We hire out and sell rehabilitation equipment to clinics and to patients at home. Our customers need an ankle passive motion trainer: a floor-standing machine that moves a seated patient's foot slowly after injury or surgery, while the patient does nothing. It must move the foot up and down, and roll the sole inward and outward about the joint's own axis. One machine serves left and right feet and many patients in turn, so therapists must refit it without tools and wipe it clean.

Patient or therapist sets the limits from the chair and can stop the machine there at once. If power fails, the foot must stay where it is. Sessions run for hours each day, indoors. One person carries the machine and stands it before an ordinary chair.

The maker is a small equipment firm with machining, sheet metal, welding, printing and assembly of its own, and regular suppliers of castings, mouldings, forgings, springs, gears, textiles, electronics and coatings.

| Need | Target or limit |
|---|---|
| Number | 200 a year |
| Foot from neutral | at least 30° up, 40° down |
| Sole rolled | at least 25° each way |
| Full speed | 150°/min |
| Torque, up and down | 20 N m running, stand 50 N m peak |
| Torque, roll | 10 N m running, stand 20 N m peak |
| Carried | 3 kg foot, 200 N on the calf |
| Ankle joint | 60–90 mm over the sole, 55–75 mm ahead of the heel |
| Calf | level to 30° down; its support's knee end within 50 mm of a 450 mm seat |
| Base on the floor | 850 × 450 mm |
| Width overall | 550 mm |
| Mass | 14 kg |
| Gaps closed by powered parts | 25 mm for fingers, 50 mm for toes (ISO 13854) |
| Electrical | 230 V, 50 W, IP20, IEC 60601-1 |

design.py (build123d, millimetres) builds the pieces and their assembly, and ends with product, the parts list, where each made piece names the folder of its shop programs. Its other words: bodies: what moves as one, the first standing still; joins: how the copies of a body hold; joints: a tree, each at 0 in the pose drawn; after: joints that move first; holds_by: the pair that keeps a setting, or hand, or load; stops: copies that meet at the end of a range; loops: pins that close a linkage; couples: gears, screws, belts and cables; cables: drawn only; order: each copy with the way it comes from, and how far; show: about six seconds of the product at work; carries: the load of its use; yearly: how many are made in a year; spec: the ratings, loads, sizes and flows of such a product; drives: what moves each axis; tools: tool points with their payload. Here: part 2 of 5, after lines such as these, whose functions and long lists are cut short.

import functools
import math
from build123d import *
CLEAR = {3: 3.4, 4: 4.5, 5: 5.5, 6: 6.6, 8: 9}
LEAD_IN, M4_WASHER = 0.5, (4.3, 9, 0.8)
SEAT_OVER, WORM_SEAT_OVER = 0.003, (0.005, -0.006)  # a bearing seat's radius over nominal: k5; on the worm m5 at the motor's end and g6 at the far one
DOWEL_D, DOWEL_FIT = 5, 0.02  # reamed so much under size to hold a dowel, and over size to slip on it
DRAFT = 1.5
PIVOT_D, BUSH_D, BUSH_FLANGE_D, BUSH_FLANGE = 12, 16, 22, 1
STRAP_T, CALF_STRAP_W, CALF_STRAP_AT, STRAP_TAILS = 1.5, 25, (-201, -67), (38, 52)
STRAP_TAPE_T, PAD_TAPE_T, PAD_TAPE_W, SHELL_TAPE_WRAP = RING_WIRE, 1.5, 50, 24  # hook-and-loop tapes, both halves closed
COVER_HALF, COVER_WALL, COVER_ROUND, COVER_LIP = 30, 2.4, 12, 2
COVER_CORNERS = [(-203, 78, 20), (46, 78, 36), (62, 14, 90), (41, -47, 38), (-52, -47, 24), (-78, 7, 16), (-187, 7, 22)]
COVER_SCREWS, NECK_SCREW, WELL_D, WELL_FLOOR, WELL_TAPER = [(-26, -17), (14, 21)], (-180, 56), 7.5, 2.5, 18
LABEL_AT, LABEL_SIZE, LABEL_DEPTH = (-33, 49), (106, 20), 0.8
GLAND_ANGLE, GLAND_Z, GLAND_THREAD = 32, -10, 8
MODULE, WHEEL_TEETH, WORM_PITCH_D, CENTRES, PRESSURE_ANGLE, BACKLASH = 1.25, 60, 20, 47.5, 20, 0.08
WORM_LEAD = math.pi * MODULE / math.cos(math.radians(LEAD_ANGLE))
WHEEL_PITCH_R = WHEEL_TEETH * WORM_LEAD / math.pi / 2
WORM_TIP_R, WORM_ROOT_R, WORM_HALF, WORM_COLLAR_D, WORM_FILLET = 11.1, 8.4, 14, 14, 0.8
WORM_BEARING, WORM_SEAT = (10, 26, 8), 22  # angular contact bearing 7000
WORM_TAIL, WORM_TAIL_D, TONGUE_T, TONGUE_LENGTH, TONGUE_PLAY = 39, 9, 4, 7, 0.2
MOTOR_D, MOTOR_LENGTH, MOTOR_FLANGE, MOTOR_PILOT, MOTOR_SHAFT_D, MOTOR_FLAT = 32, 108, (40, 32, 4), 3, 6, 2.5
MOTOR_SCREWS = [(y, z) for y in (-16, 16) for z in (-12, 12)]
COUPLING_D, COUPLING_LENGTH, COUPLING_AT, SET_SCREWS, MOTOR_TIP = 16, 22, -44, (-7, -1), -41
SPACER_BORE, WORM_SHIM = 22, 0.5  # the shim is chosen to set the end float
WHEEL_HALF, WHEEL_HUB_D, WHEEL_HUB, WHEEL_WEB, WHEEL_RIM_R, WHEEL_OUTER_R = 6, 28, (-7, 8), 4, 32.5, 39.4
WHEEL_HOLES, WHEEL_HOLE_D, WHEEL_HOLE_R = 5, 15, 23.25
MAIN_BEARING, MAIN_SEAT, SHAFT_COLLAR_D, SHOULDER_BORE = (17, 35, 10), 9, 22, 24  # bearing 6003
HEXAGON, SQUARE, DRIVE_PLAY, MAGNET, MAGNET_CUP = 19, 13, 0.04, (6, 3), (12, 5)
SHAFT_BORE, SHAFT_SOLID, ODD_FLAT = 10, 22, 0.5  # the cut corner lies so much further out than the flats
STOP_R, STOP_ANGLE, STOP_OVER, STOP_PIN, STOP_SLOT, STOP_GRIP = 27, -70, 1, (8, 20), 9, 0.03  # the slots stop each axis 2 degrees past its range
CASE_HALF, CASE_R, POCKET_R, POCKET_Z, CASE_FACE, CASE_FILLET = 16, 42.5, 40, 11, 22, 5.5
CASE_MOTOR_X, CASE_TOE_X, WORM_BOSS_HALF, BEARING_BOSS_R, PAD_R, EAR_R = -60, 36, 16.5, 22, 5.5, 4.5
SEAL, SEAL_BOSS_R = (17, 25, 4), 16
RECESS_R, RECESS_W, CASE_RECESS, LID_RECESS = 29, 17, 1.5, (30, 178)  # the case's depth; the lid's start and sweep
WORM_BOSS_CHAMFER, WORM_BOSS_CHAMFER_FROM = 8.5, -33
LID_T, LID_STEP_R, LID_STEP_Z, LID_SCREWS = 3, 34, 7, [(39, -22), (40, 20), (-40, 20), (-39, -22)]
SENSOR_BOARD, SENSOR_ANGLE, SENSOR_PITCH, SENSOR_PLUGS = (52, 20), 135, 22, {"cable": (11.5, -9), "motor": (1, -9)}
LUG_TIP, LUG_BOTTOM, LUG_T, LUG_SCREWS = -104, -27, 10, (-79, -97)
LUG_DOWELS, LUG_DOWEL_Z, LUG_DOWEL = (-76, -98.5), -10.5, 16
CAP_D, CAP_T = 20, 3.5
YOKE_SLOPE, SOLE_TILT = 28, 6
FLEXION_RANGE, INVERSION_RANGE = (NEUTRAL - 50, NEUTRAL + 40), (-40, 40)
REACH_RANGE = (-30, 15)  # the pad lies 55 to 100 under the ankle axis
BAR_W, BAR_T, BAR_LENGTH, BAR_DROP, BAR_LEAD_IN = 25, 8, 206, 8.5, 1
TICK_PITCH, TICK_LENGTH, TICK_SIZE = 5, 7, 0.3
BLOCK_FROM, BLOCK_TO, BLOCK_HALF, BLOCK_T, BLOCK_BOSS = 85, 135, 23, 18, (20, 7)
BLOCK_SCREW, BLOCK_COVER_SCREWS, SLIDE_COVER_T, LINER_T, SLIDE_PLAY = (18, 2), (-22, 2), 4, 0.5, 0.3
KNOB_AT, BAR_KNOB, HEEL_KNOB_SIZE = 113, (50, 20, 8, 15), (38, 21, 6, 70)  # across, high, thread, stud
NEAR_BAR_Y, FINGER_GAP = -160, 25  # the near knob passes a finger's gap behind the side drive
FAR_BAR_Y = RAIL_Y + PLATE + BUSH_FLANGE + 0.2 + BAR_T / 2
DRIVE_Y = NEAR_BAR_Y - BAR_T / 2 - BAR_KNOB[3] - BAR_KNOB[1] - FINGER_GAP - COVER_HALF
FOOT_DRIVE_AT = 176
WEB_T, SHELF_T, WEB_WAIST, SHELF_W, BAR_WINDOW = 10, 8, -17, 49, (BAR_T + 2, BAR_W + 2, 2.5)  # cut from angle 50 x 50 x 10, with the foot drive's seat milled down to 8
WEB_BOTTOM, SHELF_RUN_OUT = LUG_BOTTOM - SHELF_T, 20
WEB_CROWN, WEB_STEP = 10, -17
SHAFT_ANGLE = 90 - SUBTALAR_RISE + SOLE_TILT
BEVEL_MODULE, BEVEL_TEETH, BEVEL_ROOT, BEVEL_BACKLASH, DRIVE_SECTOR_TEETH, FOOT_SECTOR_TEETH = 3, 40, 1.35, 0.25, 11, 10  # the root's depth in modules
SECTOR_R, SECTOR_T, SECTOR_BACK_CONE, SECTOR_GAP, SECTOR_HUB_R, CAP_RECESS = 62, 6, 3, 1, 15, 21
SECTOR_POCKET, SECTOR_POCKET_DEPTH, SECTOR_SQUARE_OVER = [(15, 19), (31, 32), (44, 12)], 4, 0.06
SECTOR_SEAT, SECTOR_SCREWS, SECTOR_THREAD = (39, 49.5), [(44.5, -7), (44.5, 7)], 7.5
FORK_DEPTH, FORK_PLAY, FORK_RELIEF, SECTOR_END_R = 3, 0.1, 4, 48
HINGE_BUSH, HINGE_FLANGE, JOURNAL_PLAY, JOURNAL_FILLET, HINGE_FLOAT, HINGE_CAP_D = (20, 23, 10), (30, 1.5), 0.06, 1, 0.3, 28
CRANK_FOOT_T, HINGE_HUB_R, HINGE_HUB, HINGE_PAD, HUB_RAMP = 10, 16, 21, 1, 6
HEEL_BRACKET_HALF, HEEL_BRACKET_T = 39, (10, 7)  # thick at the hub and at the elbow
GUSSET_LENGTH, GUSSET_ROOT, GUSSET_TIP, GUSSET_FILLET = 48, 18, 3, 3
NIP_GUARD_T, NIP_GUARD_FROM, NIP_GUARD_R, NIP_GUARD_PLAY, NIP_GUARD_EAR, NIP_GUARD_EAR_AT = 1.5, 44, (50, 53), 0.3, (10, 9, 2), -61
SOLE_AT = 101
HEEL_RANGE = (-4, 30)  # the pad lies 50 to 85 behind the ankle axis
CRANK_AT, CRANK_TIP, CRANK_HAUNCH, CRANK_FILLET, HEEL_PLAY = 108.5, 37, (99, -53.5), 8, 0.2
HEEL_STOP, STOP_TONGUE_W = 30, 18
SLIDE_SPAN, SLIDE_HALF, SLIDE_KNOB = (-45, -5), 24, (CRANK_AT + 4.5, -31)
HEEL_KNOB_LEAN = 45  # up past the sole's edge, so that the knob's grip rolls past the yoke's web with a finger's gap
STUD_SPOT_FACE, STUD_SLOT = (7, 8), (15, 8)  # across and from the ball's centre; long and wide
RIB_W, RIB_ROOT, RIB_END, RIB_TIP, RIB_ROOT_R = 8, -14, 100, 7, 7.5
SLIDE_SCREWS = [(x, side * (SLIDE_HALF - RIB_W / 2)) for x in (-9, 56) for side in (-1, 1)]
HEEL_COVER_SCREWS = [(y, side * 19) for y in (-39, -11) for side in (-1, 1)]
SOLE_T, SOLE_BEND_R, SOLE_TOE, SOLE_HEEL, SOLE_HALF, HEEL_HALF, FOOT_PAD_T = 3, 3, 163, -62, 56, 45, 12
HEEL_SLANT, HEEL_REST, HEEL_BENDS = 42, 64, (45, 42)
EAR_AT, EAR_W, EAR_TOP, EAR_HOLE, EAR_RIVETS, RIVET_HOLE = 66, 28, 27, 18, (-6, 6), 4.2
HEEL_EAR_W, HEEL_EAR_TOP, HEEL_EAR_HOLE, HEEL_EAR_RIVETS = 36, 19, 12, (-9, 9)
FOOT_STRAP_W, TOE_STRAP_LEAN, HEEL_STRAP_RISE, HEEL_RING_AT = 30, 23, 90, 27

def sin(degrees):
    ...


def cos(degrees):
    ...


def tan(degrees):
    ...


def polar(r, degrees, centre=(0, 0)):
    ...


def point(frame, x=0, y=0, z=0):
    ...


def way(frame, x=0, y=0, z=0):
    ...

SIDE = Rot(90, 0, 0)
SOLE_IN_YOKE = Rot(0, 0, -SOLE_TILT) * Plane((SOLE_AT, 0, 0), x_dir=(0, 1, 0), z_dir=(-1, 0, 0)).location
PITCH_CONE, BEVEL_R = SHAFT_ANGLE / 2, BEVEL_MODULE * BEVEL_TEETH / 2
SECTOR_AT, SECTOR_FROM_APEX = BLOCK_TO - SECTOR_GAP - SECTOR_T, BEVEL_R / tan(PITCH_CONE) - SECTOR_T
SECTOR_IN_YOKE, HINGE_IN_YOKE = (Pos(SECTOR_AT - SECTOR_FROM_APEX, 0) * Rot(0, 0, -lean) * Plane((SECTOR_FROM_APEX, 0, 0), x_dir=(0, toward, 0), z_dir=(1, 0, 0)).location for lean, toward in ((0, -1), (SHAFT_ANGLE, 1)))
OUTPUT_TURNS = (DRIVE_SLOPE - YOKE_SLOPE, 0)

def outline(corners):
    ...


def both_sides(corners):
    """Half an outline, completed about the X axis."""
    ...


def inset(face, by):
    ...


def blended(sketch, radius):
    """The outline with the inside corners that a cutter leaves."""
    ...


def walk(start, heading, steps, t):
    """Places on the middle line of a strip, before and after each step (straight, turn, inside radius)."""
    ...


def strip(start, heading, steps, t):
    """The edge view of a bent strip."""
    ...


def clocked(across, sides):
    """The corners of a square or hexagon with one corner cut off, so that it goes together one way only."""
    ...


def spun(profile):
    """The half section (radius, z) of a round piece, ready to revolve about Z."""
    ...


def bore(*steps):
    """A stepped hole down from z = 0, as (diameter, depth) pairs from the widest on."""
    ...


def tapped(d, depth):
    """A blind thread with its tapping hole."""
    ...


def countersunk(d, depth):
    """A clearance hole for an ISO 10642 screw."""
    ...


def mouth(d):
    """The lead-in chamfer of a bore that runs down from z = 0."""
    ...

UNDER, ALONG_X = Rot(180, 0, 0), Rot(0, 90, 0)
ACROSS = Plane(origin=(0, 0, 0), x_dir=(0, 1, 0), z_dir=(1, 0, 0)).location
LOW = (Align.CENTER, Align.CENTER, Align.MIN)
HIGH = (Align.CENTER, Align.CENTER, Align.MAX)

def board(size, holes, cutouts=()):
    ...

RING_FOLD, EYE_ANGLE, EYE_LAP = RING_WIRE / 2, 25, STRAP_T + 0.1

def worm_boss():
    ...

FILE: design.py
def lid_plan():
    with BuildSketch() as plan:
        Circle(CASE_R)
        with Locations(*LID_SCREWS):
            Circle(EAR_R)
    return plan.sketch


def case_plan():
    lid, boss = lid_plan(), worm_boss()
    with BuildSketch() as plan:
        add(lid)
        add(boss)
        add(outline([(LUG_TIP, LUG_BOTTOM, 2), (-30, LUG_BOTTOM), (-30, LUG_BOTTOM + LUG_T), (LUG_TIP, LUG_BOTTOM + LUG_T, 2)]))
    return blended(plan.sketch, CASE_FILLET)


def boss_plan(screws):
    """The bearing boss with a pad for each screw."""
    with BuildSketch() as plan:
        Circle(BEARING_BOSS_R)
        for spot in screws:
            with Locations(Rot(0, 0, math.degrees(math.atan2(spot[1], spot[0])))):
                SlotCenterPoint((math.hypot(*spot) / 2, 0), (math.hypot(*spot), 0), 2 * PAD_R)
    return blended(plan.sketch, CASE_FILLET)


BEARING_BACK = MAIN_SEAT + MAIN_BEARING[2]
WORM_END = WORM_SEAT + WORM_BEARING[2]
MOTOR_FACE = Pos(CASE_MOTOR_X, CENTRES) * Plane(origin=(0, 0, 0), x_dir=(0, 1, 0), z_dir=(-1, 0, 0)).location
SMALL_THREAD = 7  # depth of the M3 threads
LUG_DOWEL_PLACES = [Pos(x, LUG_BOTTOM, LUG_DOWEL_Z) * Rot(90, 0, 0) for x in LUG_DOWELS]


def make_gear_case():
    with BuildPart() as case:
        extrude(case_plan(), amount=CASE_HALF, both=True)
        extrude(boss_plan(COVER_SCREWS), amount=CASE_FACE, dir=(0, 0, -1))
        Cylinder(SEAL_BOSS_R, CASE_FACE + SEAL[2], align=HIGH)
        with Locations((0, 0, CASE_HALF)):  # wheel pocket, bearing seat and shaft hole
            add(bore((2 * POCKET_R, CASE_HALF + POCKET_Z), (MAIN_BEARING[1], CASE_HALF + BEARING_BACK), (SHOULDER_BORE, CASE_HALF + CASE_FACE)), mode=Mode.SUBTRACT)
            add(mouth(2 * POCKET_R), mode=Mode.SUBTRACT)
        with Locations((0, 0, -POCKET_Z)):
            add(mouth(MAIN_BEARING[1]), mode=Mode.SUBTRACT)
        with BuildSketch(Plane.XY.offset(-POCKET_Z)):
            Circle(RECESS_R + RECESS_W / 2)
            Circle(RECESS_R - RECESS_W / 2, mode=Mode.SUBTRACT)
        extrude(amount=-CASE_RECESS, mode=Mode.SUBTRACT)
        for side in (-1, 1):  # two chamfers along the worm boss, which run out before the motor's flange
            with BuildSketch(Plane((CASE_TOE_X, CENTRES + WORM_BOSS_HALF + 1, side * CASE_HALF), x_dir=(1, 0, 0), z_dir=(0, 0, -side))):
                SlotCenterPoint((0, 0), (WORM_BOSS_CHAMFER_FROM - CASE_TOE_X, 0), 2 * (WORM_BOSS_CHAMFER + 1))
            extrude(amount=WORM_BOSS_CHAMFER + 0.5, taper=45, mode=Mode.SUBTRACT)
        with Locations(UNDER * Pos(0, 0, CASE_FACE + SEAL[2])):
            add(bore((SEAL[1], SEAL[2])), mode=Mode.SUBTRACT)
            add(mouth(SEAL[1]), mode=Mode.SUBTRACT)
        with Locations(MOTOR_FACE):  # worm bore
            add(bore((WORM_BEARING[1], WORM_END - CASE_MOTOR_X), (SPACER_BORE, WORM_END - CASE_MOTOR_X + 1.5)), mode=Mode.SUBTRACT)
            add(mouth(WORM_BEARING[1]), mode=Mode.SUBTRACT)
        with Locations(*[MOTOR_FACE * Pos(*spot) for spot in MOTOR_SCREWS], *[Pos(*spot, CASE_HALF) for spot in LID_SCREWS], *[Pos(*spot, -CASE_FACE) * UNDER for spot in COVER_SCREWS]):
            add(tapped(3, SMALL_THREAD), mode=Mode.SUBTRACT)
        with Locations(*[Pos(x, LUG_BOTTOM) * Rot(90, 0, 0) for x in LUG_SCREWS]):
            add(bore((6, LUG_T)), mode=Mode.SUBTRACT)
        with Locations(*LUG_DOWEL_PLACES):
            add(bore((DOWEL_D - DOWEL_FIT, LUG_T)), mode=Mode.SUBTRACT)
    return case.part


SENSOR_SCREWS = [polar(side * SENSOR_PITCH, SENSOR_ANGLE) for side in (-1, 1)]
LID_SPIGOT_R, STOP_SLOT_DEPTH, SENSOR_THREAD = POCKET_R - 0.03, 5, 5.5


def stop_slot(travel, turn):
    """The stop pin's slot for an axis's range."""
    track = CenterArc((0, 0), STOP_R, STOP_ANGLE + turn + travel[0] - STOP_OVER, travel[1] - travel[0] + 2 * STOP_OVER)
    return SlotArc(track.edge(), STOP_SLOT)


FLEXION_SLOT, INVERSION_SLOT = (stop_slot(travel, turn) for travel, turn in zip((FLEXION_RANGE, INVERSION_RANGE), OUTPUT_TURNS))
LID_RECESS_PLAN = SlotArc(CenterArc((0, 0), RECESS_R, *LID_RECESS).edge(), RECESS_W)


def gear_lid(slot):
    with BuildPart() as lid:
        extrude(Pos(0, 0, CASE_HALF) * blended(lid_plan(), CASE_FILLET), amount=LID_T, dir=(0, 0, 1))
        extrude(Pos(0, 0, CASE_HALF) * boss_plan(COVER_SCREWS + SENSOR_SCREWS), amount=CASE_FACE - CASE_HALF, dir=(0, 0, 1))
        with Locations((0, 0, POCKET_Z)):
            Cylinder(LID_SPIGOT_R, CASE_HALF - POCKET_Z, align=LOW)
        chamfer(lid.edges().group_by(Axis.Z)[0], LEAD_IN)
        with Locations((0, 0, LID_STEP_Z)):  # reaches past the worm to the wheel, so that the stop pin is held short
            Cylinder(LID_STEP_R, POCKET_Z - LID_STEP_Z, align=LOW)
        with Locations(Pos(0, 0, LID_STEP_Z) * UNDER):
            add(bore((MAIN_BEARING[1], BEARING_BACK - LID_STEP_Z), (SHOULDER_BORE, CASE_FACE - LID_STEP_Z)), mode=Mode.SUBTRACT)
            add(mouth(MAIN_BEARING[1]), mode=Mode.SUBTRACT)
        for hollow in (slot, LID_RECESS_PLAN):
            extrude(Pos(0, 0, LID_STEP_Z) * hollow, amount=STOP_SLOT_DEPTH, dir=(0, 0, 1), mode=Mode.SUBTRACT)
        with Locations(*[(*spot, CASE_FACE) for spot in LID_SCREWS]):
            Hole(CLEAR[3] / 2)
        with Locations(*[(*spot, CASE_FACE) for spot in COVER_SCREWS]):
            add(tapped(3, SMALL_THREAD), mode=Mode.SUBTRACT)
        with Locations(*[(*spot, CASE_FACE) for spot in SENSOR_SCREWS]):
            add(tapped(3, SENSOR_THREAD), mode=Mode.SUBTRACT)
    return lid.part


def make_gear_lid():
    return gear_lid(FLEXION_SLOT)


def make_inversion_lid():
    return gear_lid(INVERSION_SLOT)


def make_sensor_board():
    return board(SENSOR_BOARD, [(-SENSOR_PITCH, 0), (SENSOR_PITCH, 0)])


def worm_profile():
    """The far journal slips into its bearing, so the worm is screwed in and out by hand and no fitting force goes through the balls."""
    seat, far_seat = (WORM_BEARING[0] / 2 + over for over in WORM_SEAT_OVER)
    collar, tail, c = WORM_COLLAR_D / 2, WORM_TAIL_D / 2, LEAD_IN
    return [(0, -WORM_TAIL), (tail - c, -WORM_TAIL), (tail, c - WORM_TAIL), (tail, -WORM_END), (seat, c - WORM_END), (seat, -WORM_SEAT), (collar, -WORM_SEAT), (collar, -WORM_HALF, WORM_FILLET),
            (WORM_TIP_R, -WORM_HALF), (WORM_TIP_R, WORM_HALF), (collar, WORM_HALF, WORM_FILLET), (collar, WORM_SEAT), (far_seat, WORM_SEAT), (far_seat, WORM_END - c), (far_seat - c, WORM_END), (0, WORM_END)]


def worm_gap(r):
    """Half the width of the worm's groove at radius r."""
    return (WORM_LEAD / 2 + BACKLASH) / 2 + (r - CENTRES + WHEEL_PITCH_R) * tan(PRESSURE_ANGLE)


def make_worm():
    out = WORM_TIP_R + 0.3
    groove = spun([(WORM_ROOT_R, -worm_gap(WORM_ROOT_R)), (out, -worm_gap(out)), (out, worm_gap(out)), (WORM_ROOT_R, worm_gap(WORM_ROOT_R))])
    turn = Solid.sweep(groove, Edge.make_helix(WORM_LEAD, WORM_LEAD, WORM_PITCH_D / 2), is_frenet=True)
    turns = math.ceil(WORM_HALF / WORM_LEAD) + 1
    with BuildPart() as worm:
        revolve(Rot(0, 0, 90) * spun(worm_profile()), Axis.Z)
        for k in range(-turns, turns):
            add(Pos(0, 0, k * WORM_LEAD) * turn, mode=Mode.SUBTRACT, clean=False)
        with Locations(*[(0, side * (TONGUE_T + WORM_TAIL_D) / 2, -WORM_TAIL) for side in (-1, 1)]):  # the tongue that the coupling drives
            Box(WORM_TAIL_D, WORM_TAIL_D, TONGUE_LENGTH, align=LOW, mode=Mode.SUBTRACT)
    return worm.part


def make_coupling():
    """Fast on the gearhead's shaft only: its slot takes the worm's tongue with side and end play, so that no thrust or run-out reaches the gearhead."""
    with BuildPart() as coupling:
        Cylinder(COUPLING_D / 2, COUPLING_LENGTH)
        Hole(MOTOR_SHAFT_D / 2)
        chamfer(coupling.edges().filter_by(GeomType.CIRCLE), LEAD_IN)
        with Locations(*[Pos(COUPLING_D / 2, 0, z) * Rot(0, 90, 0) for z in SET_SCREWS]):
            add(bore((4, COUPLING_D / 2)), mode=Mode.SUBTRACT)
        with Locations((0, 0, COUPLING_LENGTH / 2)):
            Box(COUPLING_D, TONGUE_T + TONGUE_PLAY, TONGUE_LENGTH, align=HIGH, mode=Mode.SUBTRACT)
    return coupling.part


SPACER_FROM, SPACER_D = CASE_MOTOR_X + MOTOR_PILOT + WORM_SHIM, WORM_BEARING[1] - 0.2


def make_bearing_spacer():
    with BuildPart() as spacer:
        with Locations((0, 0, SPACER_FROM)):
            Cylinder(SPACER_D / 2, -WORM_END - SPACER_FROM, align=LOW)
        Hole(SPACER_BORE / 2, depth=-CASE_MOTOR_X)
        chamfer(spacer.edges().filter_by(GeomType.CIRCLE).group_by(SortBy.RADIUS)[-1], LEAD_IN)
    return spacer.part


THROAT_R, HOB_R = CENTRES - WHEEL_PITCH_R - MODULE, WORM_TIP_R + MODULE / 2
WHEEL_HOLE_SPOTS = [polar(WHEEL_HOLE_R, STOP_ANGLE + 360 * k / (WHEEL_HOLES + 1)) for k in range(1, WHEEL_HOLES + 1)]


def wheel_profile():
    hub, web = WHEEL_HUB_D / 2, WHEEL_WEB / 2
    return [(0, WHEEL_HUB[0]), (hub, WHEEL_HUB[0]), (hub, -web, 1), (WHEEL_RIM_R, -web, 1), (WHEEL_RIM_R, -WHEEL_HALF), (WHEEL_OUTER_R, -WHEEL_HALF),
            (WHEEL_OUTER_R, WHEEL_HALF), (WHEEL_RIM_R, WHEEL_HALF), (WHEEL_RIM_R, web, 1), (hub, web, 1), (hub, WHEEL_HUB[1]), (0, WHEEL_HUB[1])]


def tooth_gap(z):
    """The gap that the worm's thread rolls out of the wheel at height z, on +X."""
    def thread_edge(y, side):
        return side * (WORM_LEAD / 2 + BACKLASH - worm_gap(math.hypot(y, z))) + WORM_LEAD * math.atan2(z, y) / (2 * math.pi)

    def flank_point(y, side):
        slope = (thread_edge(y + 0.01, side) - thread_edge(y, side)) / 0.01
        contact = (CENTRES - WHEEL_PITCH_R - y) / slope
        return (Rot(0, 0, math.degrees((thread_edge(y, side) - contact) / WHEEL_PITCH_R)) * Pos(CENTRES - y, contact, z)).position

    root, tip = math.sqrt(HOB_R**2 - z**2), CENTRES - WHEEL_OUTER_R
    left, right = ([flank_point(y, side) for y in (root, (root + tip) / 2, tip)] for side in (-1, 1))
    return Wire([Edge.make_three_point_arc(*left), Edge.make_line(left[2], right[2]), Edge.make_three_point_arc(*right[::-1]), Edge.make_line(right[0], left[0])])


def make_worm_wheel():
    """Its throat wraps the worm, so that the teeth bear along lines: about 220 MPa at 20 N m, and 350 at 50."""
    gap = Solid.make_loft([tooth_gap(k * (WHEEL_HALF + 0.2) / 2) for k in range(-2, 3)])
    with BuildPart() as wheel:
        revolve(spun(wheel_profile()), Axis.Z)
        Torus(CENTRES, THROAT_R, mode=Mode.SUBTRACT)
        with Locations(*WHEEL_HOLE_SPOTS):
            Hole(WHEEL_HOLE_D / 2)
        with BuildSketch():
            add(outline(clocked(HEXAGON, 6)))
        extrude(amount=2 * WHEEL_HALF, both=True, mode=Mode.SUBTRACT)
        with Locations(polar(STOP_R, STOP_ANGLE)):
            Cylinder(STOP_PIN[0], 2 * WHEEL_HALF)
            Hole((STOP_PIN[0] - STOP_GRIP) / 2)
        add([Rot(0, 0, (k + 0.5) * 360 / WHEEL_TEETH) * gap for k in range(WHEEL_TEETH)], mode=Mode.SUBTRACT, clean=False)
    return wheel.part


FLEXION_HUB, INVERSION_HUB = NEAR_BAR_Y - BAR_T / 2 - DRIVE_Y, FOOT_DRIVE_AT - SECTOR_AT - CAP_T - BAR_T

HEXAGON_END, SQUARE_LENGTH, END_THREAD = WHEEL_HUB[1] - 0.2, BAR_T - 0.4, 11


def shaft_profile(hub, stock=0):
    """Half an output shaft along Z, with grinding stock on its seats and seal track."""
    r, seat, collar, end, c = MAIN_BEARING[0] / 2 - 0.01 + stock, MAIN_BEARING[0] / 2 + SEAT_OVER + stock, SHAFT_COLLAR_D / 2, -hub - SQUARE_LENGTH, LEAD_IN
    return [(0, end), (r - c, end), (r, end + c), (r, -BEARING_BACK - 1), (seat, -BEARING_BACK), (seat, -MAIN_SEAT), (collar, -MAIN_SEAT), (collar, HEXAGON_END), (seat, HEXAGON_END), (seat, BEARING_BACK - c), (seat - c, BEARING_BACK), (0, BEARING_BACK)]


SHAFT_SQUARE, SHAFT_HEXAGON = clocked(SQUARE - DRIVE_PLAY, 4), clocked(HEXAGON - DRIVE_PLAY, 6)


def output_shaft(hub):
    """Wheel and lever each fit it one way only, which sets the stop pin to the foot."""
    with BuildPart() as shaft:
        revolve(spun(shaft_profile(hub)), Axis.Z)
        with BuildSketch(Plane.XY.offset(-hub)):
            Circle(MAIN_BEARING[0])
            add(outline(SHAFT_SQUARE), mode=Mode.SUBTRACT)
        extrude(amount=-BAR_T, mode=Mode.SUBTRACT)
        with BuildSketch(Plane.XY.offset(WHEEL_HUB[0])):
            Circle(SHAFT_COLLAR_D)
            add(outline(SHAFT_HEXAGON), mode=Mode.SUBTRACT)
        extrude(amount=WHEEL_HUB[1] - WHEEL_HUB[0], mode=Mode.SUBTRACT)
        with Locations((0, 0, BEARING_BACK)):
            add(bore((MAGNET_CUP[0] + 0.1, MAGNET_CUP[1]), (SHAFT_BORE, BEARING_BACK + hub + SQUARE_LENGTH - SHAFT_SOLID)), mode=Mode.SUBTRACT)
        with Locations(UNDER * Pos(0, 0, hub + SQUARE_LENGTH)):
            add(tapped(5, END_THREAD), mode=Mode.SUBTRACT)
    return shaft.part


def make_flexion_shaft():
    return output_shaft(FLEXION_HUB)


def make_inversion_shaft():
    return output_shaft(INVERSION_HUB)


def make_magnet_cup():
    """It keeps the sensor's magnet away from the steel of the shaft."""
    with BuildPart() as cup:
        Cylinder(MAGNET_CUP[0] / 2, MAGNET_CUP[1], align=HIGH)
        add(bore((MAGNET[0] + 0.1, MAGNET[1])), mode=Mode.SUBTRACT)
    return cup.part


def shaft_cap(d):
    with BuildPart() as cap:
        Cylinder(d / 2, CAP_T, align=HIGH)
        chamfer(cap.edges().group_by(Axis.Z)[-1], LEAD_IN)
        add(countersunk(5, CAP_T), mode=Mode.SUBTRACT)
    return cap.part


def make_end_cap():
    return shaft_cap(CAP_D)


def drafted(plan, height, edge):
    """A body on a plan outline, with draft and a rounded top edge."""
    with BuildPart() as body:
        extrude(plan, amount=height, dir=(0, 0, 1))
        draft(body.faces().filter_by(lambda f: abs(f.normal_at().Z) < 0.5), Plane.XY, DRAFT)
        if edge:
            fillet(body.edges().group_by(Axis.Z)[-1], edge)
    return body.part


def cone(d, height, draft_angle=DRAFT):
    """A boss or core pin that stands on z = 0 and widens upward."""
    return Solid.make_cone(d / 2, d / 2 + height * tan(draft_angle), height)


def screw_pilot(depth):
    """A cored hole for a 2.9 tapping screw, down from z = 0."""
    return Pos(0, 0, -depth) * cone(2.4 - 2 * depth * tan(0.6), depth, 0.6)


def lip(plan, wall, play=0):
    """The inner half of a rim, from z = 0 up: the lip of one shell and the rebate of the other."""
    with BuildPart() as ring:
        extrude(inset(plan, wall / 2 + 0.05 - play), amount=COVER_LIP + play, dir=(0, 0, 1))
        if not play:
            extrude(inset(plan, wall), amount=COVER_LIP, dir=(0, 0, 1), mode=Mode.SUBTRACT)
    return ring.part


def cover_plan(hand):
    return outline([(x, hand * y, r) for x, y, r in COVER_CORNERS])


def cover_spots(hand):
    return [(x, hand * y) for x, y in (*COVER_SCREWS, NECK_SCREW)]


def well(d, floor, top, foot, brim):
    """A screw well between two heights, rounded at its floor and at its brim."""
    r = d / 2 + (top - floor) * tan(WELL_TAPER)
    return Solid.revolve(spun([(0, floor), (d / 2, floor, foot), (r, top, brim), (r + brim, top), (r + brim, top + 1), (0, top + 1)]), 360, Axis.Z)


@functools.cache
def cover_outside(hand):
    """A cover half as a solid, with its label recess and screw wells. hand: 1 the outer half, -1 the inner."""
    seat = CASE_FACE + WELL_FLOOR
    with BuildPart() as body:
        add(drafted(cover_plan(hand), COVER_HALF, COVER_ROUND))
        with BuildSketch(Plane.XY.offset(COVER_HALF - LABEL_DEPTH)), Locations((LABEL_AT[0], hand * LABEL_AT[1])):
            SlotOverall(*LABEL_SIZE)
        extrude(amount=2 * LABEL_DEPTH, taper=-45, mode=Mode.SUBTRACT)
        with Locations(*cover_spots(hand)):
            add(well(WELL_D, seat, COVER_HALF, 0.5, 2), mode=Mode.SUBTRACT)
    return body.part


def cover_half(hand):
    plan = cover_plan(hand)
    with BuildPart() as room:
        add(drafted(inset(plan, COVER_WALL), COVER_HALF - COVER_WALL, COVER_ROUND - COVER_WALL))
        with Locations(*cover_spots(hand)):
            add(well(WELL_D + 2.5, CASE_FACE, COVER_HALF - COVER_WALL, 0.8, 1.2), mode=Mode.SUBTRACT)
        with BuildSketch(Plane.XY.offset(COVER_HALF - COVER_WALL - LABEL_DEPTH)), Locations((LABEL_AT[0], hand * LABEL_AT[1])):
            SlotOverall(LABEL_SIZE[0] + 2, LABEL_SIZE[1] + 2)
        extrude(amount=2 * LABEL_DEPTH, taper=-45, mode=Mode.SUBTRACT)
    with BuildPart() as cover:
        add(cover_outside(hand))
        add(room.part, mode=Mode.SUBTRACT)
        if hand > 0:
            add(lip(plan, COVER_WALL, 0.2), mode=Mode.SUBTRACT)
        else:
            add(Pos(0, 0, -COVER_LIP) * lip(plan, COVER_WALL))
            with Locations((0, 0, COVER_HALF)):
                add(bore((MAIN_BEARING[0] + 2, 2 * COVER_WALL)), mode=Mode.SUBTRACT)
        with Locations(*[(*spot, CASE_FACE + WELL_FLOOR) for spot in cover_spots(hand)]):
            add(bore((CLEAR[3], WELL_FLOOR)), mode=Mode.SUBTRACT)
        middle, top = hand * (LUG_BOTTOM + LUG_T / 2), CASE_HALF + 0.5  # notch for the case's lug
        notch = outline([(middle - LUG_T / 2 - 1.2, -4), (middle + LUG_T / 2 + 1.2, -4), (middle + LUG_T / 2 + 0.4, top), (middle - LUG_T / 2 - 0.4, top)])
        extrude(Plane.YZ.offset(-80) * notch, amount=30, dir=(1, 0, 0), mode=Mode.SUBTRACT)
    return cover.part


def gland_place():
    """On the neck's lower corner, Z pointing out."""
    arc = cover_plan(1).edges().filter_by(GeomType.CIRCLE).sort_by_distance(COVER_CORNERS[-1][:2])[0]
    spot = polar(arc.radius + GLAND_Z * tan(DRAFT), 180 + GLAND_ANGLE, tuple(arc.arc_center))
    return Pos(*spot, GLAND_Z) * Rot(0, 0, GLAND_ANGLE) * Rot(0, -90 - DRAFT, 0)


# The gland stays on its cable. It drops into a notch of the inner cover, which a tongue of the outer cover closes.
NOTCH_R, NOTCH_DRAFT = GLAND_THREAD / 2 + 0.1, 2


def make_outer_cover():
    root, tip = COVER_LIP + 0.4, GLAND_Z + NOTCH_R + 0.2
    with BuildPart() as cover:
        add(cover_half(1))
        with BuildSketch(Plane.XY.offset(root)), Locations(Pos(*tuple(gland_place().position)[:2]) * Rot(0, 0, GLAND_ANGLE) * Pos(COVER_WALL / 2, 0)):
            Rectangle(COVER_WALL - 0.5, 2 * NOTCH_R)
        extrude(amount=tip - root, taper=1)
    return cover.part


def make_inner_cover():
    rim = COVER_LIP + 1 - GLAND_Z
    foot, brim = NOTCH_R / cos(NOTCH_DRAFT) - NOTCH_R * tan(NOTCH_DRAFT), NOTCH_R / cos(NOTCH_DRAFT) + rim * tan(NOTCH_DRAFT)
    with BuildPart() as cover:
        add(cover_half(-1))
        extrude(UNDER * gland_place() * outline(both_sides([(-NOTCH_R, foot, NOTCH_R - 0.1), (rim, brim)])), amount=2 * COVER_WALL, both=True, mode=Mode.SUBTRACT)
    return cover.part


# ---- Yoke
def bar_plan(length, drop=0):
    """A bar whose middle line lies drop below the axis of its hub."""
    w = BAR_W / 2
    with BuildSketch() as bar:
        add(outline([(0, -w - drop), (length, -w - drop, 7), (length, w - drop, 7), (0, w - drop)]))
        Circle(w + drop)
    return blended(bar.sketch, 10) if drop else bar.sketch


def lead_ins(length):
    """The two chamfers across a bar's end."""
    c = BAR_LEAD_IN
    return [Plane.XZ * outline([(length - 2 * c, z - up * c), (length + c, z - up * c), (length + c, z + 2 * up * c)]) for z, up in ((0, 1), (BAR_T, -1))]


def yoke_bar(length):
    """It runs below the axis, so that the foot drive's neck passes over it."""
    with BuildPart() as bar:
        extrude(bar_plan(length, BAR_DROP), amount=BAR_T, dir=(0, 0, 1))
        for lead_in in lead_ins(length):
            extrude(lead_in, amount=BAR_W, both=True, mode=Mode.SUBTRACT)
    return bar.part


# The scale of the sole distance, read at the web.
TICKS = [(BLOCK_TO + WEB_T + reach, -BAR_DROP) for reach in range(REACH_RANGE[0], REACH_RANGE[1] + 1, TICK_PITCH)]
BAR_SQUARE = clocked(SQUARE, 4)


def make_near_bar():
    with BuildPart() as bar:
        add(yoke_bar(BAR_LENGTH))
        extrude(outline(BAR_SQUARE), amount=BAR_T, mode=Mode.SUBTRACT)
        with Locations(*[(*spot, BAR_T) for spot in TICKS]):
            Box(TICK_SIZE, TICK_LENGTH, TICK_SIZE, align=HIGH, mode=Mode.SUBTRACT)
    return bar.part


STOP_HEAD_R = 3.5
REACH_STOPS = [(BLOCK_FROM + REACH_RANGE[0] - STOP_HEAD_R, -BAR_DROP), (BLOCK_TO + WEB_T + REACH_RANGE[1] + STOP_HEAD_R, -BAR_DROP)]
FAR_BAR_LENGTH = 170  # shorter, so that the carriage finds one bar after the other


def make_far_bar():
    with BuildPart() as bar:
        add(yoke_bar(FAR_BAR_LENGTH))
        Hole(BUSH_D / 2)
        with Locations(*REACH_STOPS):
            Hole(4 / 2)
    return bar.part


BLOCK_THREAD, COVER_THREAD = 13.5, 7.5
BLOCK_ENDS = (BLOCK_FROM - KNOB_AT, BLOCK_TO - KNOB_AT)
CHANNEL_W, CHANNEL_T = (size + 2 * LINER_T + SLIDE_PLAY for size in (BAR_W, BAR_T))
BLOCK_COVER_SPOTS = [(x, side * BLOCK_SCREW[0]) for x in BLOCK_COVER_SCREWS for side in (-1, 1)]


def block_plan():
    return outline(both_sides([(x, BLOCK_HALF, 2) for x in BLOCK_ENDS]))


def make_slide_block():
    """An open channel. X along the bar from the knob, Z toward the knob."""
    with BuildPart() as block:
        extrude(Pos(0, 0, -CHANNEL_T / 2) * block_plan(), amount=(CHANNEL_T + BLOCK_T) / 2)
        Cylinder(BLOCK_BOSS[0] / 2, BLOCK_T / 2 + BLOCK_BOSS[1], align=LOW)
        Box(BLOCK_TO, CHANNEL_W, CHANNEL_T, mode=Mode.SUBTRACT)
        Cylinder(BAR_KNOB[2] / 2, BLOCK_T, align=LOW, mode=Mode.SUBTRACT)
        with Locations(*[Pos(BLOCK_ENDS[1], side * BLOCK_SCREW[0], BLOCK_SCREW[1]) * ALONG_X for side in (-1, 1)]):
            add(tapped(5, BLOCK_THREAD), mode=Mode.SUBTRACT)
        with Locations(*[Pos(*spot, -CHANNEL_T / 2) * UNDER for spot in BLOCK_COVER_SPOTS]):
            add(tapped(4, COVER_THREAD), mode=Mode.SUBTRACT)
    return block.part


def slide_cover(plan, screws):
    with BuildPart() as cover:
        extrude(plan, amount=SLIDE_COVER_T, dir=(0, 0, 1))
        with Locations(*[(*spot, SLIDE_COVER_T) for spot in screws]):
            add(countersunk(4, SLIDE_COVER_T), mode=Mode.SUBTRACT)
    return cover.part


def make_block_cover():
    return slide_cover(block_plan(), BLOCK_COVER_SPOTS)


WEB_NEAR, WEB_FAR, SHELF_END = NEAR_BAR_Y - BLOCK_T / 2, FAR_BAR_Y + BLOCK_T / 2, LUG_SCREWS[0] + 9
WEB_WINDOWS = [(y, -BAR_DROP) for y in (NEAR_BAR_Y, FAR_BAR_Y)]
WEB_SCREWS = [(y, side * BLOCK_SCREW[0] - BAR_DROP) for y in (NEAR_BAR_Y - BLOCK_SCREW[1], FAR_BAR_Y + BLOCK_SCREW[1]) for side in (-1, 1)]
SHELF_SCREWS = [(x, WEB_BOTTOM, FOOT_DRIVE_AT - BLOCK_TO) for x in LUG_SCREWS]
SHELF_DOWELS = [(x, WEB_BOTTOM, FOOT_DRIVE_AT - BLOCK_TO + LUG_DOWEL_Z) for x in LUG_DOWELS]


def web_plan():
    near, far, top = WEB_NEAR + BLOCK_T, WEB_FAR - BLOCK_T, BLOCK_HALF - BAR_DROP
    return outline([(WEB_NEAR, WEB_BOTTOM), (WEB_FAR, WEB_BOTTOM, 2), (WEB_FAR, top, 2), (far, top, 3), (far - 14, WEB_WAIST, 10), (WEB_STEP, WEB_WAIST, SECTOR_HUB_R),
                    (WEB_STEP, WEB_CROWN, 10), (SHELF_END, WEB_CROWN, 30), (LUG_TIP, 4, 30), (near + 10, 4, 10), (near, top, 3), (WEB_NEAR, top, 2)])


def shelf_plan(to):
    """The angle's other leg, which carries the foot drive; the web's edge runs on from it."""
    return Plane.XZ * outline([(WEB_NEAR, 0), (WEB_NEAR, WEB_T), (WEB_NEAR + BLOCK_T + 4, WEB_T, SHELF_RUN_OUT), (LUG_TIP - 8, SHELF_W, 20), (SHELF_END, SHELF_W, 4), (SHELF_END, WEB_T, 5.5), (to, WEB_T), (to, 0)])


def make_yoke_web():
    """X across the machine, Y up, as in the foot drive. Its deep near half carries the flexion torque from the heel bracket, and steps down round the drive sector's hub."""
    with BuildPart() as web:
        with BuildSketch():
            add(web_plan())
            with Locations(*WEB_WINDOWS):
                RectangleRounded(*BAR_WINDOW, mode=Mode.SUBTRACT)
        extrude(amount=WEB_T)
        extrude(Pos(0, WEB_BOTTOM) * shelf_plan(0), amount=SHELF_T, dir=(0, 1, 0))
        with Locations(*WEB_SCREWS):
            Hole(CLEAR[5] / 2)
        for spots, d in ((SHELF_SCREWS, CLEAR[6]), (SHELF_DOWELS, DOWEL_D + DOWEL_FIT)):
            with Locations(*[Pos(*spot) * Rot(90, 0, 0) for spot in spots]):
                add(bore((d, SHELF_T)), mode=Mode.SUBTRACT)
    return web.part


# ---- Heel hinge
def by_hinge(x, z, *radius):
    """A corner in the yoke's side view, from its place in the hinge's frame."""
    return (*point(HINGE_IN_YOKE, x, 0, z)[:2], *radius)


def hinge_x(along, z):
    """Where the hinge's level z lies so far along the yoke."""
    return (along - by_hinge(0, z)[0]) / sin(SHAFT_ANGLE)


ADDENDUM_ANGLE = math.degrees(math.atan(BEVEL_MODULE * sin(PITCH_CONE) / BEVEL_R))
SECTOR_SQUARE = [(-y, x) for x, y in clocked(SQUARE + SECTOR_SQUARE_OVER, 4)]  # the sector hangs a quarter turn from its drive's X


def cone_r(z, addenda):
    """The radius at level z of the pitch cone, or of one so many addenda above it."""
    return (SECTOR_FROM_APEX + z) * tan(PITCH_CONE + addenda * ADDENDUM_ANGLE)


def involute(addenda):
    """How far round the axis a flank has unwound from the base cone."""
    base = sin(PITCH_CONE) * cos(PRESSURE_ANGLE)
    roll = math.acos(cos(PITCH_CONE + addenda * ADDENDUM_ANGLE) / math.sqrt(1 - base**2))
    return math.degrees(roll / base - math.atan(math.tan(roll) / base))


def sector_span(teeth):
    return teeth * 180 / BEVEL_TEETH


def tooth_row(teeth, z):
    """What lies outside a row of straight bevel teeth with fully rounded roots, about +X at level z."""
    pitch, edges = 360 / BEVEL_TEETH, []
    flank = [(cone_r(z, k), pitch / 4 - math.degrees(BEVEL_BACKLASH / 4 / BEVEL_R) + involute(0) - involute(k)) for k in (-1, 0, 1)]
    for k in range(teeth + 1):
        gap = (k - teeth / 2) * pitch
        falling, rising = ([polar(r, gap + side * (pitch / 2 - half)) for r, half in flank[::side]] for side in (-1, 1))
        if k:
            edges.append(Edge.make_three_point_arc(edges[-1] @ 1, polar(cone_r(z, 1), gap - pitch / 2), falling[0]))
        edges += [Edge.make_three_point_arc(*falling), Edge.make_three_point_arc(falling[2], polar(cone_r(z, -BEVEL_ROOT), gap), rising[0]), Edge.make_three_point_arc(*rising)]
    beyond = [edges[-1] @ 1, *[polar(2 * BEVEL_R, side * sector_span(teeth + 1)) for side in (1, -1)], edges[0] @ 0]
    return Pos(0, 0, z) * Wire([*edges, *[Edge.make_line(a, b) for a, b in zip(beyond, beyond[1:])]])


def bevel_sector(plan, teeth):
    with BuildPart() as gear:
        extrude(plan, amount=SECTOR_T, dir=(0, 0, 1))
        add(round_part([(0, -1), (SECTOR_R + 1, -1), (SECTOR_R + 1, SECTOR_T - SECTOR_BACK_CONE - 1), (SECTOR_R - SECTOR_BACK_CONE - 1, SECTOR_T + 1), (0, SECTOR_T + 1)]), mode=Mode.INTERSECT)
        add(Solid.make_loft([tooth_row(teeth, z) for z in (-1, SECTOR_T + 1)], ruled=True), mode=Mode.SUBTRACT)
    return gear.part


def sector_plan(teeth, inner):
    """A sector's blank: from the corners of half its inner edge out to its end roots and its tips."""
    with BuildSketch() as plan:
        add(outline(both_sides([*inner, polar(2 * BEVEL_R, sector_span(teeth))])))
        Circle(SECTOR_R, mode=Mode.INTERSECT)
    return plan.sketch


def drive_sector_plan():
    end = polar(SECTOR_END_R, sector_span(DRIVE_SECTOR_TEETH))
    tangent = polar(SECTOR_HUB_R, sector_span(DRIVE_SECTOR_TEETH) + math.degrees(math.acos(SECTOR_HUB_R / SECTOR_END_R)))
    with BuildSketch() as plan:
        add(sector_plan(DRIVE_SECTOR_TEETH, [tangent, end]))
        Circle(SECTOR_HUB_R)
    return plan.sketch


def sector_pocket():
    return outline(both_sides([(*corner, CASE_FILLET) for corner in SECTOR_POCKET]))


def make_drive_sector():
    with BuildPart() as gear:
        add(bevel_sector(drive_sector_plan(), DRIVE_SECTOR_TEETH))
        extrude(sector_pocket(), amount=SECTOR_POCKET_DEPTH, mode=Mode.SUBTRACT)
        Cylinder(SECTOR_HUB_R, CAP_T + BAR_T, align=LOW)
        with Locations(UNDER):
            add(bore((CAP_RECESS, CAP_T)), mode=Mode.SUBTRACT)
        extrude(outline(SECTOR_SQUARE), amount=CAP_T + BAR_T, mode=Mode.SUBTRACT)
        chamfer(gear.faces().sort_by(Axis.Z)[-1].inner_wires()[0].edges(), LEAD_IN)
    return gear.part


FORK_HALF = (BAR_W + FORK_PLAY) / 2
FORK_RELIEFS = [(SECTOR_SEAT[0], side * (FORK_HALF - FORK_RELIEF / 2)) for side in (-1, 1)]


def foot_sector_plan():
    return sector_plan(FOOT_SECTOR_TEETH, [(SECTOR_SEAT[0] - FORK_DEPTH, (SECTOR_SEAT[0] - FORK_DEPTH) * tan(sector_span(FOOT_SECTOR_TEETH)), 3)])


def make_foot_sector():
    """Its fork straddles the crank, which locates it and takes its torque."""
    with BuildPart() as gear:
        add(bevel_sector(foot_sector_plan(), FOOT_SECTOR_TEETH))
        Box(2 * SECTOR_SEAT[0], 2 * FORK_HALF, SECTOR_T, align=LOW, mode=Mode.SUBTRACT)
        for spots, d in ((FORK_RELIEFS, FORK_RELIEF), (SECTOR_SCREWS, CLEAR[4])):
            with Locations(*spots):
                Hole(d / 2)
    return gear.part


HUB_FRONT = CRANK_FOOT_T + HINGE_FLANGE[1]
HUB_BACK, BRACKET_FACE = HUB_FRONT + HINGE_HUB, HUB_FRONT + HINGE_PAD
BRACKET_ELBOW, JOURNAL_END = hinge_x(BLOCK_TO, BRACKET_FACE), HUB_BACK + HINGE_FLANGE[1] + HINGE_FLOAT
NIP_GUARD_HALF = HEEL_BRACKET_HALF + NIP_GUARD_PLAY / 2 + NIP_GUARD_EAR[2]
NIP_GUARD_THREADS, NIP_GUARD_SCREWS = ([Pos(BLOCK_TO + WEB_T / 2, NIP_GUARD_EAR_AT) * side * Pos(0, 0, half) for side in (UNDER, Pos())] for half in (HEEL_BRACKET_HALF, NIP_GUARD_HALF))


def heel_bracket_side(stock=0):
    """With stock on the hub's faces and round its end."""
    r, outer, (thick, thin) = HINGE_HUB_R, BLOCK_TO + WEB_T, (BRACKET_FACE + t for t in HEEL_BRACKET_T)
    front, back = HUB_FRONT - stock, HUB_BACK + stock
    return outline([(BLOCK_TO, WEB_BOTTOM), by_hinge(BRACKET_ELBOW, BRACKET_FACE, 10), by_hinge(r + HUB_RAMP, BRACKET_FACE, 10), by_hinge(r - HUB_RAMP * stock / HINGE_PAD, front), by_hinge(-r - 1, front),
                    by_hinge(-r - 1, back), by_hinge(r - HUB_RAMP * stock / (HUB_BACK - thick), back), by_hinge(r + HUB_RAMP, thick, 10), by_hinge(hinge_x(outer, thin), thin, 10), (outer, WEB_BOTTOM)])


def heel_bracket_plan():
    """Seen along the hinge: it widens from the hub to the elbow."""
    shoulder = (BRACKET_ELBOW - 6, HEEL_BRACKET_HALF)
    tangent = polar(HINGE_HUB_R, math.degrees(math.atan2(shoulder[1], shoulder[0]) + math.acos(HINGE_HUB_R / math.hypot(*shoulder))))
    with BuildSketch() as plan:
        add(outline(both_sides([tangent, shoulder, (2 * BRACKET_ELBOW, HEEL_BRACKET_HALF)])))
        Circle(HINGE_HUB_R)
    return plan.sketch


def make_heel_bracket():
    """In the yoke's frame: it reaches from the web's lower edge to behind the heel. Its gusset leads the flexion torque toward the near bar."""
    near, end, root = HEEL_BRACKET_HALF, HEEL_BRACKET_HALF + GUSSET_LENGTH, WEB_BOTTOM - GUSSET_ROOT
    with BuildPart() as bracket:  # its hub stands out under the heel
        extrude(heel_bracket_side(), amount=HEEL_BRACKET_HALF, both=True)
        extrude(HINGE_IN_YOKE * heel_bracket_plan(), amount=2 * HUB_BACK, both=True, mode=Mode.INTERSECT)
        with BuildSketch(Plane.YZ.offset(BLOCK_TO)):
            add(outline([(WEB_BOTTOM, 0), (WEB_BOTTOM, end), (WEB_BOTTOM - GUSSET_TIP, end), (root, near, GUSSET_FILLET), (root - GUSSET_FILLET, near)]))
        extrude(amount=WEB_T)
        with Locations(HINGE_IN_YOKE * Pos(0, 0, HUB_BACK), HINGE_IN_YOKE * Pos(0, 0, HUB_FRONT) * UNDER):
            add(bore((HINGE_BUSH[1], HINGE_HUB)), mode=Mode.SUBTRACT)
            add(mouth(HINGE_BUSH[1]), mode=Mode.SUBTRACT)
        with Locations(*NIP_GUARD_THREADS):
            add(tapped(3, SMALL_THREAD), mode=Mode.SUBTRACT)
    return bracket.part


def make_hinge_cap():
    return shaft_cap(HINGE_CAP_D)


def make_nip_guard():
    """In the yoke's frame: a roof over the mesh, and on each side a cheek that fills the nip, with an ear on the bracket's edge."""
    front = -SECTOR_GAP - NIP_GUARD_T
    with BuildPart() as guard:
        extrude(outline([(BLOCK_TO, -NIP_GUARD_FROM), (SECTOR_AT + front, -NIP_GUARD_FROM), by_hinge(cone_r(front, 0), front), by_hinge(NIP_GUARD_FROM, front), by_hinge(NIP_GUARD_FROM, BRACKET_FACE), by_hinge(BRACKET_ELBOW, BRACKET_FACE, 10)]),
                amount=NIP_GUARD_HALF, both=True)
        for place, opening in zip((SECTOR_IN_YOKE, HINGE_IN_YOKE), NIP_GUARD_R):  # the room that each sector swings in
            tips = [(cone_r(z, 1) + SECTOR_GAP, z) for z in (-SECTOR_GAP, HUB_BACK)]
            add(place * Solid.revolve(spun([(0, 2 * front), (opening, 2 * front), (opening, -SECTOR_GAP), *tips, (0, HUB_BACK)]), 360, Axis.Z), mode=Mode.SUBTRACT)
        with Locations(*NIP_GUARD_SCREWS):
            Box(*NIP_GUARD_EAR, align=HIGH)
            add(bore((CLEAR[3], NIP_GUARD_EAR[2])), mode=Mode.SUBTRACT)
    return guard.part


# ---- Foot
JOURNAL_R, HEEL_STOP_SCREW = (HINGE_BUSH[0] - JOURNAL_PLAY) / 2, Pos(CRANK_AT + BAR_T, HEEL_STOP) * ALONG_X


def crank_side(*middle):
    """The crank's edge view, with the corners that lie between the sector's seat and the end of its foot."""
    back, c, (haunch, root) = CRANK_AT + BAR_T, BAR_LEAD_IN, CRANK_HAUNCH
    nose = by_hinge(SECTOR_SEAT[1], 0)
    return outline([(CRANK_AT, CRANK_TIP - c), (CRANK_AT + c, CRANK_TIP), (back - c, CRANK_TIP), (back, CRANK_TIP - c), (back, nose[1] + (nose[0] - back) * tan(SHAFT_ANGLE), CRANK_FILLET), *middle,
                    by_hinge(-BAR_W / 2, CRANK_FOOT_T), by_hinge(-BAR_W / 2, 0, 3), by_hinge(hinge_x(haunch, 0), 0, CRANK_FILLET), (haunch, root + haunch - CRANK_AT, CRANK_FILLET), (CRANK_AT, root, CRANK_FILLET)])


def make_foot_crank():
    """In the yoke's frame: the bar that the heel slide runs on, cranked round the heel to its journal."""
    r, shoulder = JOURNAL_R, CRANK_FOOT_T
    with BuildPart() as crank:
        extrude(crank_side(by_hinge(SECTOR_SEAT[1], 0), by_hinge(SECTOR_SEAT[0], 0), by_hinge(SECTOR_SEAT[0], shoulder)), amount=BAR_W / 2, both=True)
        with Locations(*[Pos(CRANK_AT + BAR_T / 2, CRANK_TIP, side * BAR_W / 2) * Rot(45, 0, 0) for side in (-1, 1)]):  # lead-ins for the slide
            Box(BAR_T, BAR_LEAD_IN / cos(45), BAR_LEAD_IN / cos(45), mode=Mode.SUBTRACT)
        with Locations(HINGE_IN_YOKE):
            add(round_part([(0, shoulder - 1), (r + 2 * JOURNAL_FILLET, shoulder - 1), (r + 2 * JOURNAL_FILLET, shoulder), (r, shoulder, JOURNAL_FILLET), (r, JOURNAL_END - LEAD_IN), (r - LEAD_IN, JOURNAL_END), (0, JOURNAL_END)]))
        with Locations(HINGE_IN_YOKE * Pos(0, 0, JOURNAL_END)):
            add(tapped(5, END_THREAD), mode=Mode.SUBTRACT)
        with Locations(*[HINGE_IN_YOKE * Pos(*spot) for spot in SECTOR_SCREWS]):
            add(tapped(4, SECTOR_THREAD), mode=Mode.SUBTRACT)
        with Locations(HEEL_STOP_SCREW):
            add(bore((4, BAR_T)), mode=Mode.SUBTRACT)
    return crank.part


SLIDE_THREAD = 8
RIB_GAP = 2 * (SLIDE_HALF - RIB_W)
SLIDE_FLOOR, SLIDE_SEAT = CRANK_AT - HEEL_PLAY / 2, CRANK_AT + BAR_T + HEEL_PLAY / 2
SLIDE_BACK = SLIDE_SEAT + SLIDE_COVER_T
HEEL_COVER = Pos(SLIDE_SEAT, 0) * ACROSS
# At the centre of the ball tip that bears on the crank's edge, Z along the knob's stud.
HEEL_TIP_R = HEEL_KNOB_SIZE[2] / 2
HEEL_STUD = Pos(*SLIDE_KNOB, BAR_W / 2 + HEEL_TIP_R) * Rot(0, -HEEL_KNOB_LEAN, 0)


def under_sole(y, depth=0):
    return (SOLE_AT / cos(SOLE_TILT) + y * tan(SOLE_TILT) + depth, y)


SLIDE_CORNERS = [under_sole(SLIDE_SPAN[0]), (SLIDE_BACK, SLIDE_SPAN[0]), (SLIDE_BACK, SLIDE_SPAN[1]), (*under_sole(RIB_END, RIB_TIP), 4), under_sole(RIB_END)]


def rib_gap():
    return Plane.YZ * outline(both_sides([(RIB_ROOT, RIB_GAP / 2, RIB_ROOT_R), (RIB_END + 20, RIB_GAP / 2, RIB_ROOT_R)]))


def make_heel_slide():
    """In the yoke's frame: an open channel for the crank, and two ribs that carry the footplate."""
    with BuildPart() as slide:
        extrude(outline(SLIDE_CORNERS), amount=SLIDE_HALF, both=True)
        extrude(rib_gap(), amount=SLIDE_BACK, dir=(1, 0, 0), mode=Mode.SUBTRACT)
        for x, width in ((SLIDE_SEAT, 2 * SLIDE_HALF), (SLIDE_FLOOR, BAR_W + HEEL_PLAY)):  # the cover's seat, and the channel
            with Locations((x, SLIDE_SPAN[0])):
                Box(SLIDE_BACK - x, SLIDE_SPAN[1] - SLIDE_SPAN[0], width, align=(Align.MIN, Align.MIN, Align.CENTER), mode=Mode.SUBTRACT)
        with Locations(HEEL_STUD):
            Cylinder(HEEL_TIP_R, SLIDE_HALF, mode=Mode.SUBTRACT)
            with Locations((0, 0, STUD_SPOT_FACE[1])):
                Cylinder(STUD_SPOT_FACE[0] / 2, SLIDE_HALF, align=LOW, mode=Mode.SUBTRACT)
        with Locations(*[SOLE_IN_YOKE * Pos(*spot) for spot in SLIDE_SCREWS]):
            add(tapped(4, SLIDE_THREAD), mode=Mode.SUBTRACT)
        with Locations(*[HEEL_COVER * Pos(*spot) for spot in HEEL_COVER_SCREWS]):
            add(tapped(4, COVER_THREAD), mode=Mode.SUBTRACT)
    return slide.part


def heel_cover_plan():
    """The ends of the slot in its tongue meet the stop screw and end the heel's travel."""
    middle, travel = HEEL_STOP - sum(HEEL_RANGE) / 2, HEEL_RANGE[1] - HEEL_RANGE[0]
    with BuildSketch() as plan:
        add(outline(both_sides([(SLIDE_SPAN[0], SLIDE_HALF, 1), (SLIDE_SPAN[1] - 0.5, SLIDE_HALF, 1), (SLIDE_SPAN[1] - 0.5, STOP_TONGUE_W / 2, 3), (HEEL_STOP - HEEL_RANGE[0] + STOP_TONGUE_W / 2, STOP_TONGUE_W / 2, 8)])))
        with Locations((middle, 0)):
            SlotOverall(travel + 2 * STOP_HEAD_R, 2 * STOP_HEAD_R + 1, mode=Mode.SUBTRACT)
    return plan.sketch


def make_heel_cover():
    return slide_cover(heel_cover_plan(), HEEL_COVER_SCREWS)


HEEL_START = ((SOLE_HEEL, SOLE_T / 2), 180)
HEEL_STEPS = [(0, -HEEL_BENDS[0], SOLE_BEND_R), (HEEL_SLANT, -HEEL_BENDS[1], SOLE_BEND_R), (HEEL_REST, 0, 0)]
EAR_STEPS, HEEL_EAR_STEPS = ([(0, 90, SOLE_BEND_R), (top - SOLE_T - SOLE_BEND_R, 0, 0)] for top in (EAR_TOP, HEEL_EAR_TOP))
EAR_FACE, HEEL_CORNER_R, EAR_CORNER_R = SOLE_HALF + SOLE_BEND_R + SOLE_T, 22, 8
EAR_STRAPS = Pos(EAR_AT, 0, EAR_HOLE) * Rot(0, TOE_STRAP_LEAN, 0) * ACROSS
# The back of the slanted heel piece: X across, Y into the foot's room.
HEEL_BACK = SIDE * walk(*HEEL_START, HEEL_STEPS, SOLE_T)[1][0] * Pos(HEEL_SLANT / 2, SOLE_T / 2) * Plane(origin=(0, 0, 0), x_dir=(0, 0, 1), z_dir=(1, 0, 0)).location
HEEL_EAR_STRAPS = HEEL_BACK * Pos(0, HEEL_EAR_HOLE)


def sole_plan(heel):
    return outline(both_sides([(heel, HEEL_HALF), (-20, HEEL_HALF, 80), (40, SOLE_HALF, 80), (SOLE_TOE, SOLE_HALF, 45)]))

def stud_crossing(z):
    """Where the heel knob's stud passes height z over the back of the sole."""
    stud = SOLE_IN_YOKE.inverse() * HEEL_STUD
    return tuple(point(stud, z=(z - stud.position.Z) / way(stud, z=1)[2])[:2])


def heel_ear():
    """The ear on the +X side of the slanted heel piece."""
    with BuildPart() as ear:
        extrude(strip((HEEL_HALF, SOLE_T / 2), 0, HEEL_EAR_STEPS, SOLE_T), amount=HEEL_EAR_W / 2, both=True)
        fillet(ear.edges().filter_by(Axis.X).group_by(Axis.Y)[-1], EAR_CORNER_R / 2)
        with Locations(*[(HEEL_HALF, HEEL_EAR_HOLE, z) for z in HEEL_EAR_RIVETS]):
            Cylinder(RIVET_HOLE / 2, HEEL_HALF, rotation=(0, 90, 0), mode=Mode.SUBTRACT)
    return ear.part


def make_footplate():
    with BuildPart() as plate:
        extrude(sole_plan(SOLE_HEEL), amount=SOLE_T)
        extrude(Plane.XZ * strip(*HEEL_START, HEEL_STEPS, SOLE_T), amount=HEEL_HALF, both=True)
        fillet(plate.edges().filter_by(lambda e: abs(e.length - SOLE_T) < 1e-3).sort_by(Axis.Z)[-2:], HEEL_CORNER_R)
        for side in (-1, 1):
            steps = [(straight, side * turn, r) for straight, turn, r in EAR_STEPS]
            extrude(Plane.YZ.offset(EAR_AT) * strip((side * SOLE_HALF, SOLE_T / 2), 90 - side * 90, steps, SOLE_T), amount=EAR_W / 2, both=True)
        fillet(plate.edges().filter_by(Axis.Y).filter_by_position(Axis.Z, EAR_TOP - 0.1, EAR_TOP + 0.1), EAR_CORNER_R)
        with Locations(*[EAR_STRAPS * Pos(0, 0, z) for z in EAR_RIVETS]):
            Cylinder(RIVET_HOLE / 2, 2 * EAR_FACE, rotation=(0, 90, 0), mode=Mode.SUBTRACT)
        with Locations(HEEL_BACK, HEEL_BACK * Rot(0, 180, 0)):
            add(heel_ear())
        with Locations(*[(*spot, SOLE_T) for spot in SLIDE_SCREWS]):
            add(countersunk(4, SOLE_T), mode=Mode.SUBTRACT)
        with BuildSketch(), Locations(stud_crossing(SOLE_T / 2)):
            SlotOverall(*STUD_SLOT, rotation=90)
        extrude(amount=SOLE_T, mode=Mode.SUBTRACT)
    return plate.part


# The pad bridges the plate's two corners on a wider radius.
PAD_CUT = [(2 * FOOT_PAD_T + PAD_TAPE_T - SOLE_BEND_R) * tan(bend / 2) for bend in HEEL_BENDS]
PAD_HEEL = SOLE_HEEL + PAD_CUT[0]
PAD_STEPS = [(0, -HEEL_BENDS[0], FOOT_PAD_T), (HEEL_SLANT - sum(PAD_CUT), -HEEL_BENDS[1], FOOT_PAD_T), (HEEL_REST - PAD_CUT[1], 0, 0)]


def make_foot_pad():
    with BuildPart() as pad:
        extrude(sole_plan(PAD_HEEL), amount=FOOT_PAD_T)
        extrude(Plane.XZ * strip((PAD_HEEL, FOOT_PAD_T / 2), 180, PAD_STEPS, FOOT_PAD_T), amount=HEEL_HALF, both=True)
        fillet(pad.edges().filter_by(lambda e: abs(e.length - FOOT_PAD_T) < 1e-3).sort_by(Axis.Z)[-2:], HEEL_CORNER_R)
        with BuildSketch():  # a notch for the heel knob's stud
            SlotCenterPoint(stud_crossing(SOLE_T + PAD_TAPE_T + FOOT_PAD_T), stud_crossing(SOLE_T), STUD_SLOT[1])
        extrude(amount=FOOT_PAD_T, mode=Mode.SUBTRACT)
    return pad.part


TOE_FLANK, TOE_FLANK_ANGLE, TOE_LEG, TOE_KNEE_R, RING_SPAN, STRAP_TAIL = 44, 35, (9, 11), 10, 22, 30
TOE_HALF, RING_START = EAR_FACE + STRAP_T / 2, (TOE_FLANK - RING_SPAN) / 2


def toe_strap_path():
    """From the far ear over the instep, through the ring and back on itself, where hook-and-loop tape holds it."""
    crown = (TOE_HALF - (TOE_KNEE_R + STRAP_T / 2) * (1 - cos(TOE_FLANK_ANGLE)) - TOE_FLANK * sin(TOE_FLANK_ANGLE)) / cos(TOE_FLANK_ANGLE) - STRAP_T / 2
    arch = 180 - 2 * TOE_FLANK_ANGLE
    steps = [(sum(TOE_LEG), TOE_FLANK_ANGLE, TOE_KNEE_R), (TOE_FLANK, arch, crown), (RING_START, -180, RING_FOLD), (RING_START, -arch, crown + STRAP_T + STRAP_TAPE_T), (STRAP_TAIL, 0, 0)]
    return (TOE_HALF, -TOE_LEG[0]), 90, steps, STRAP_T
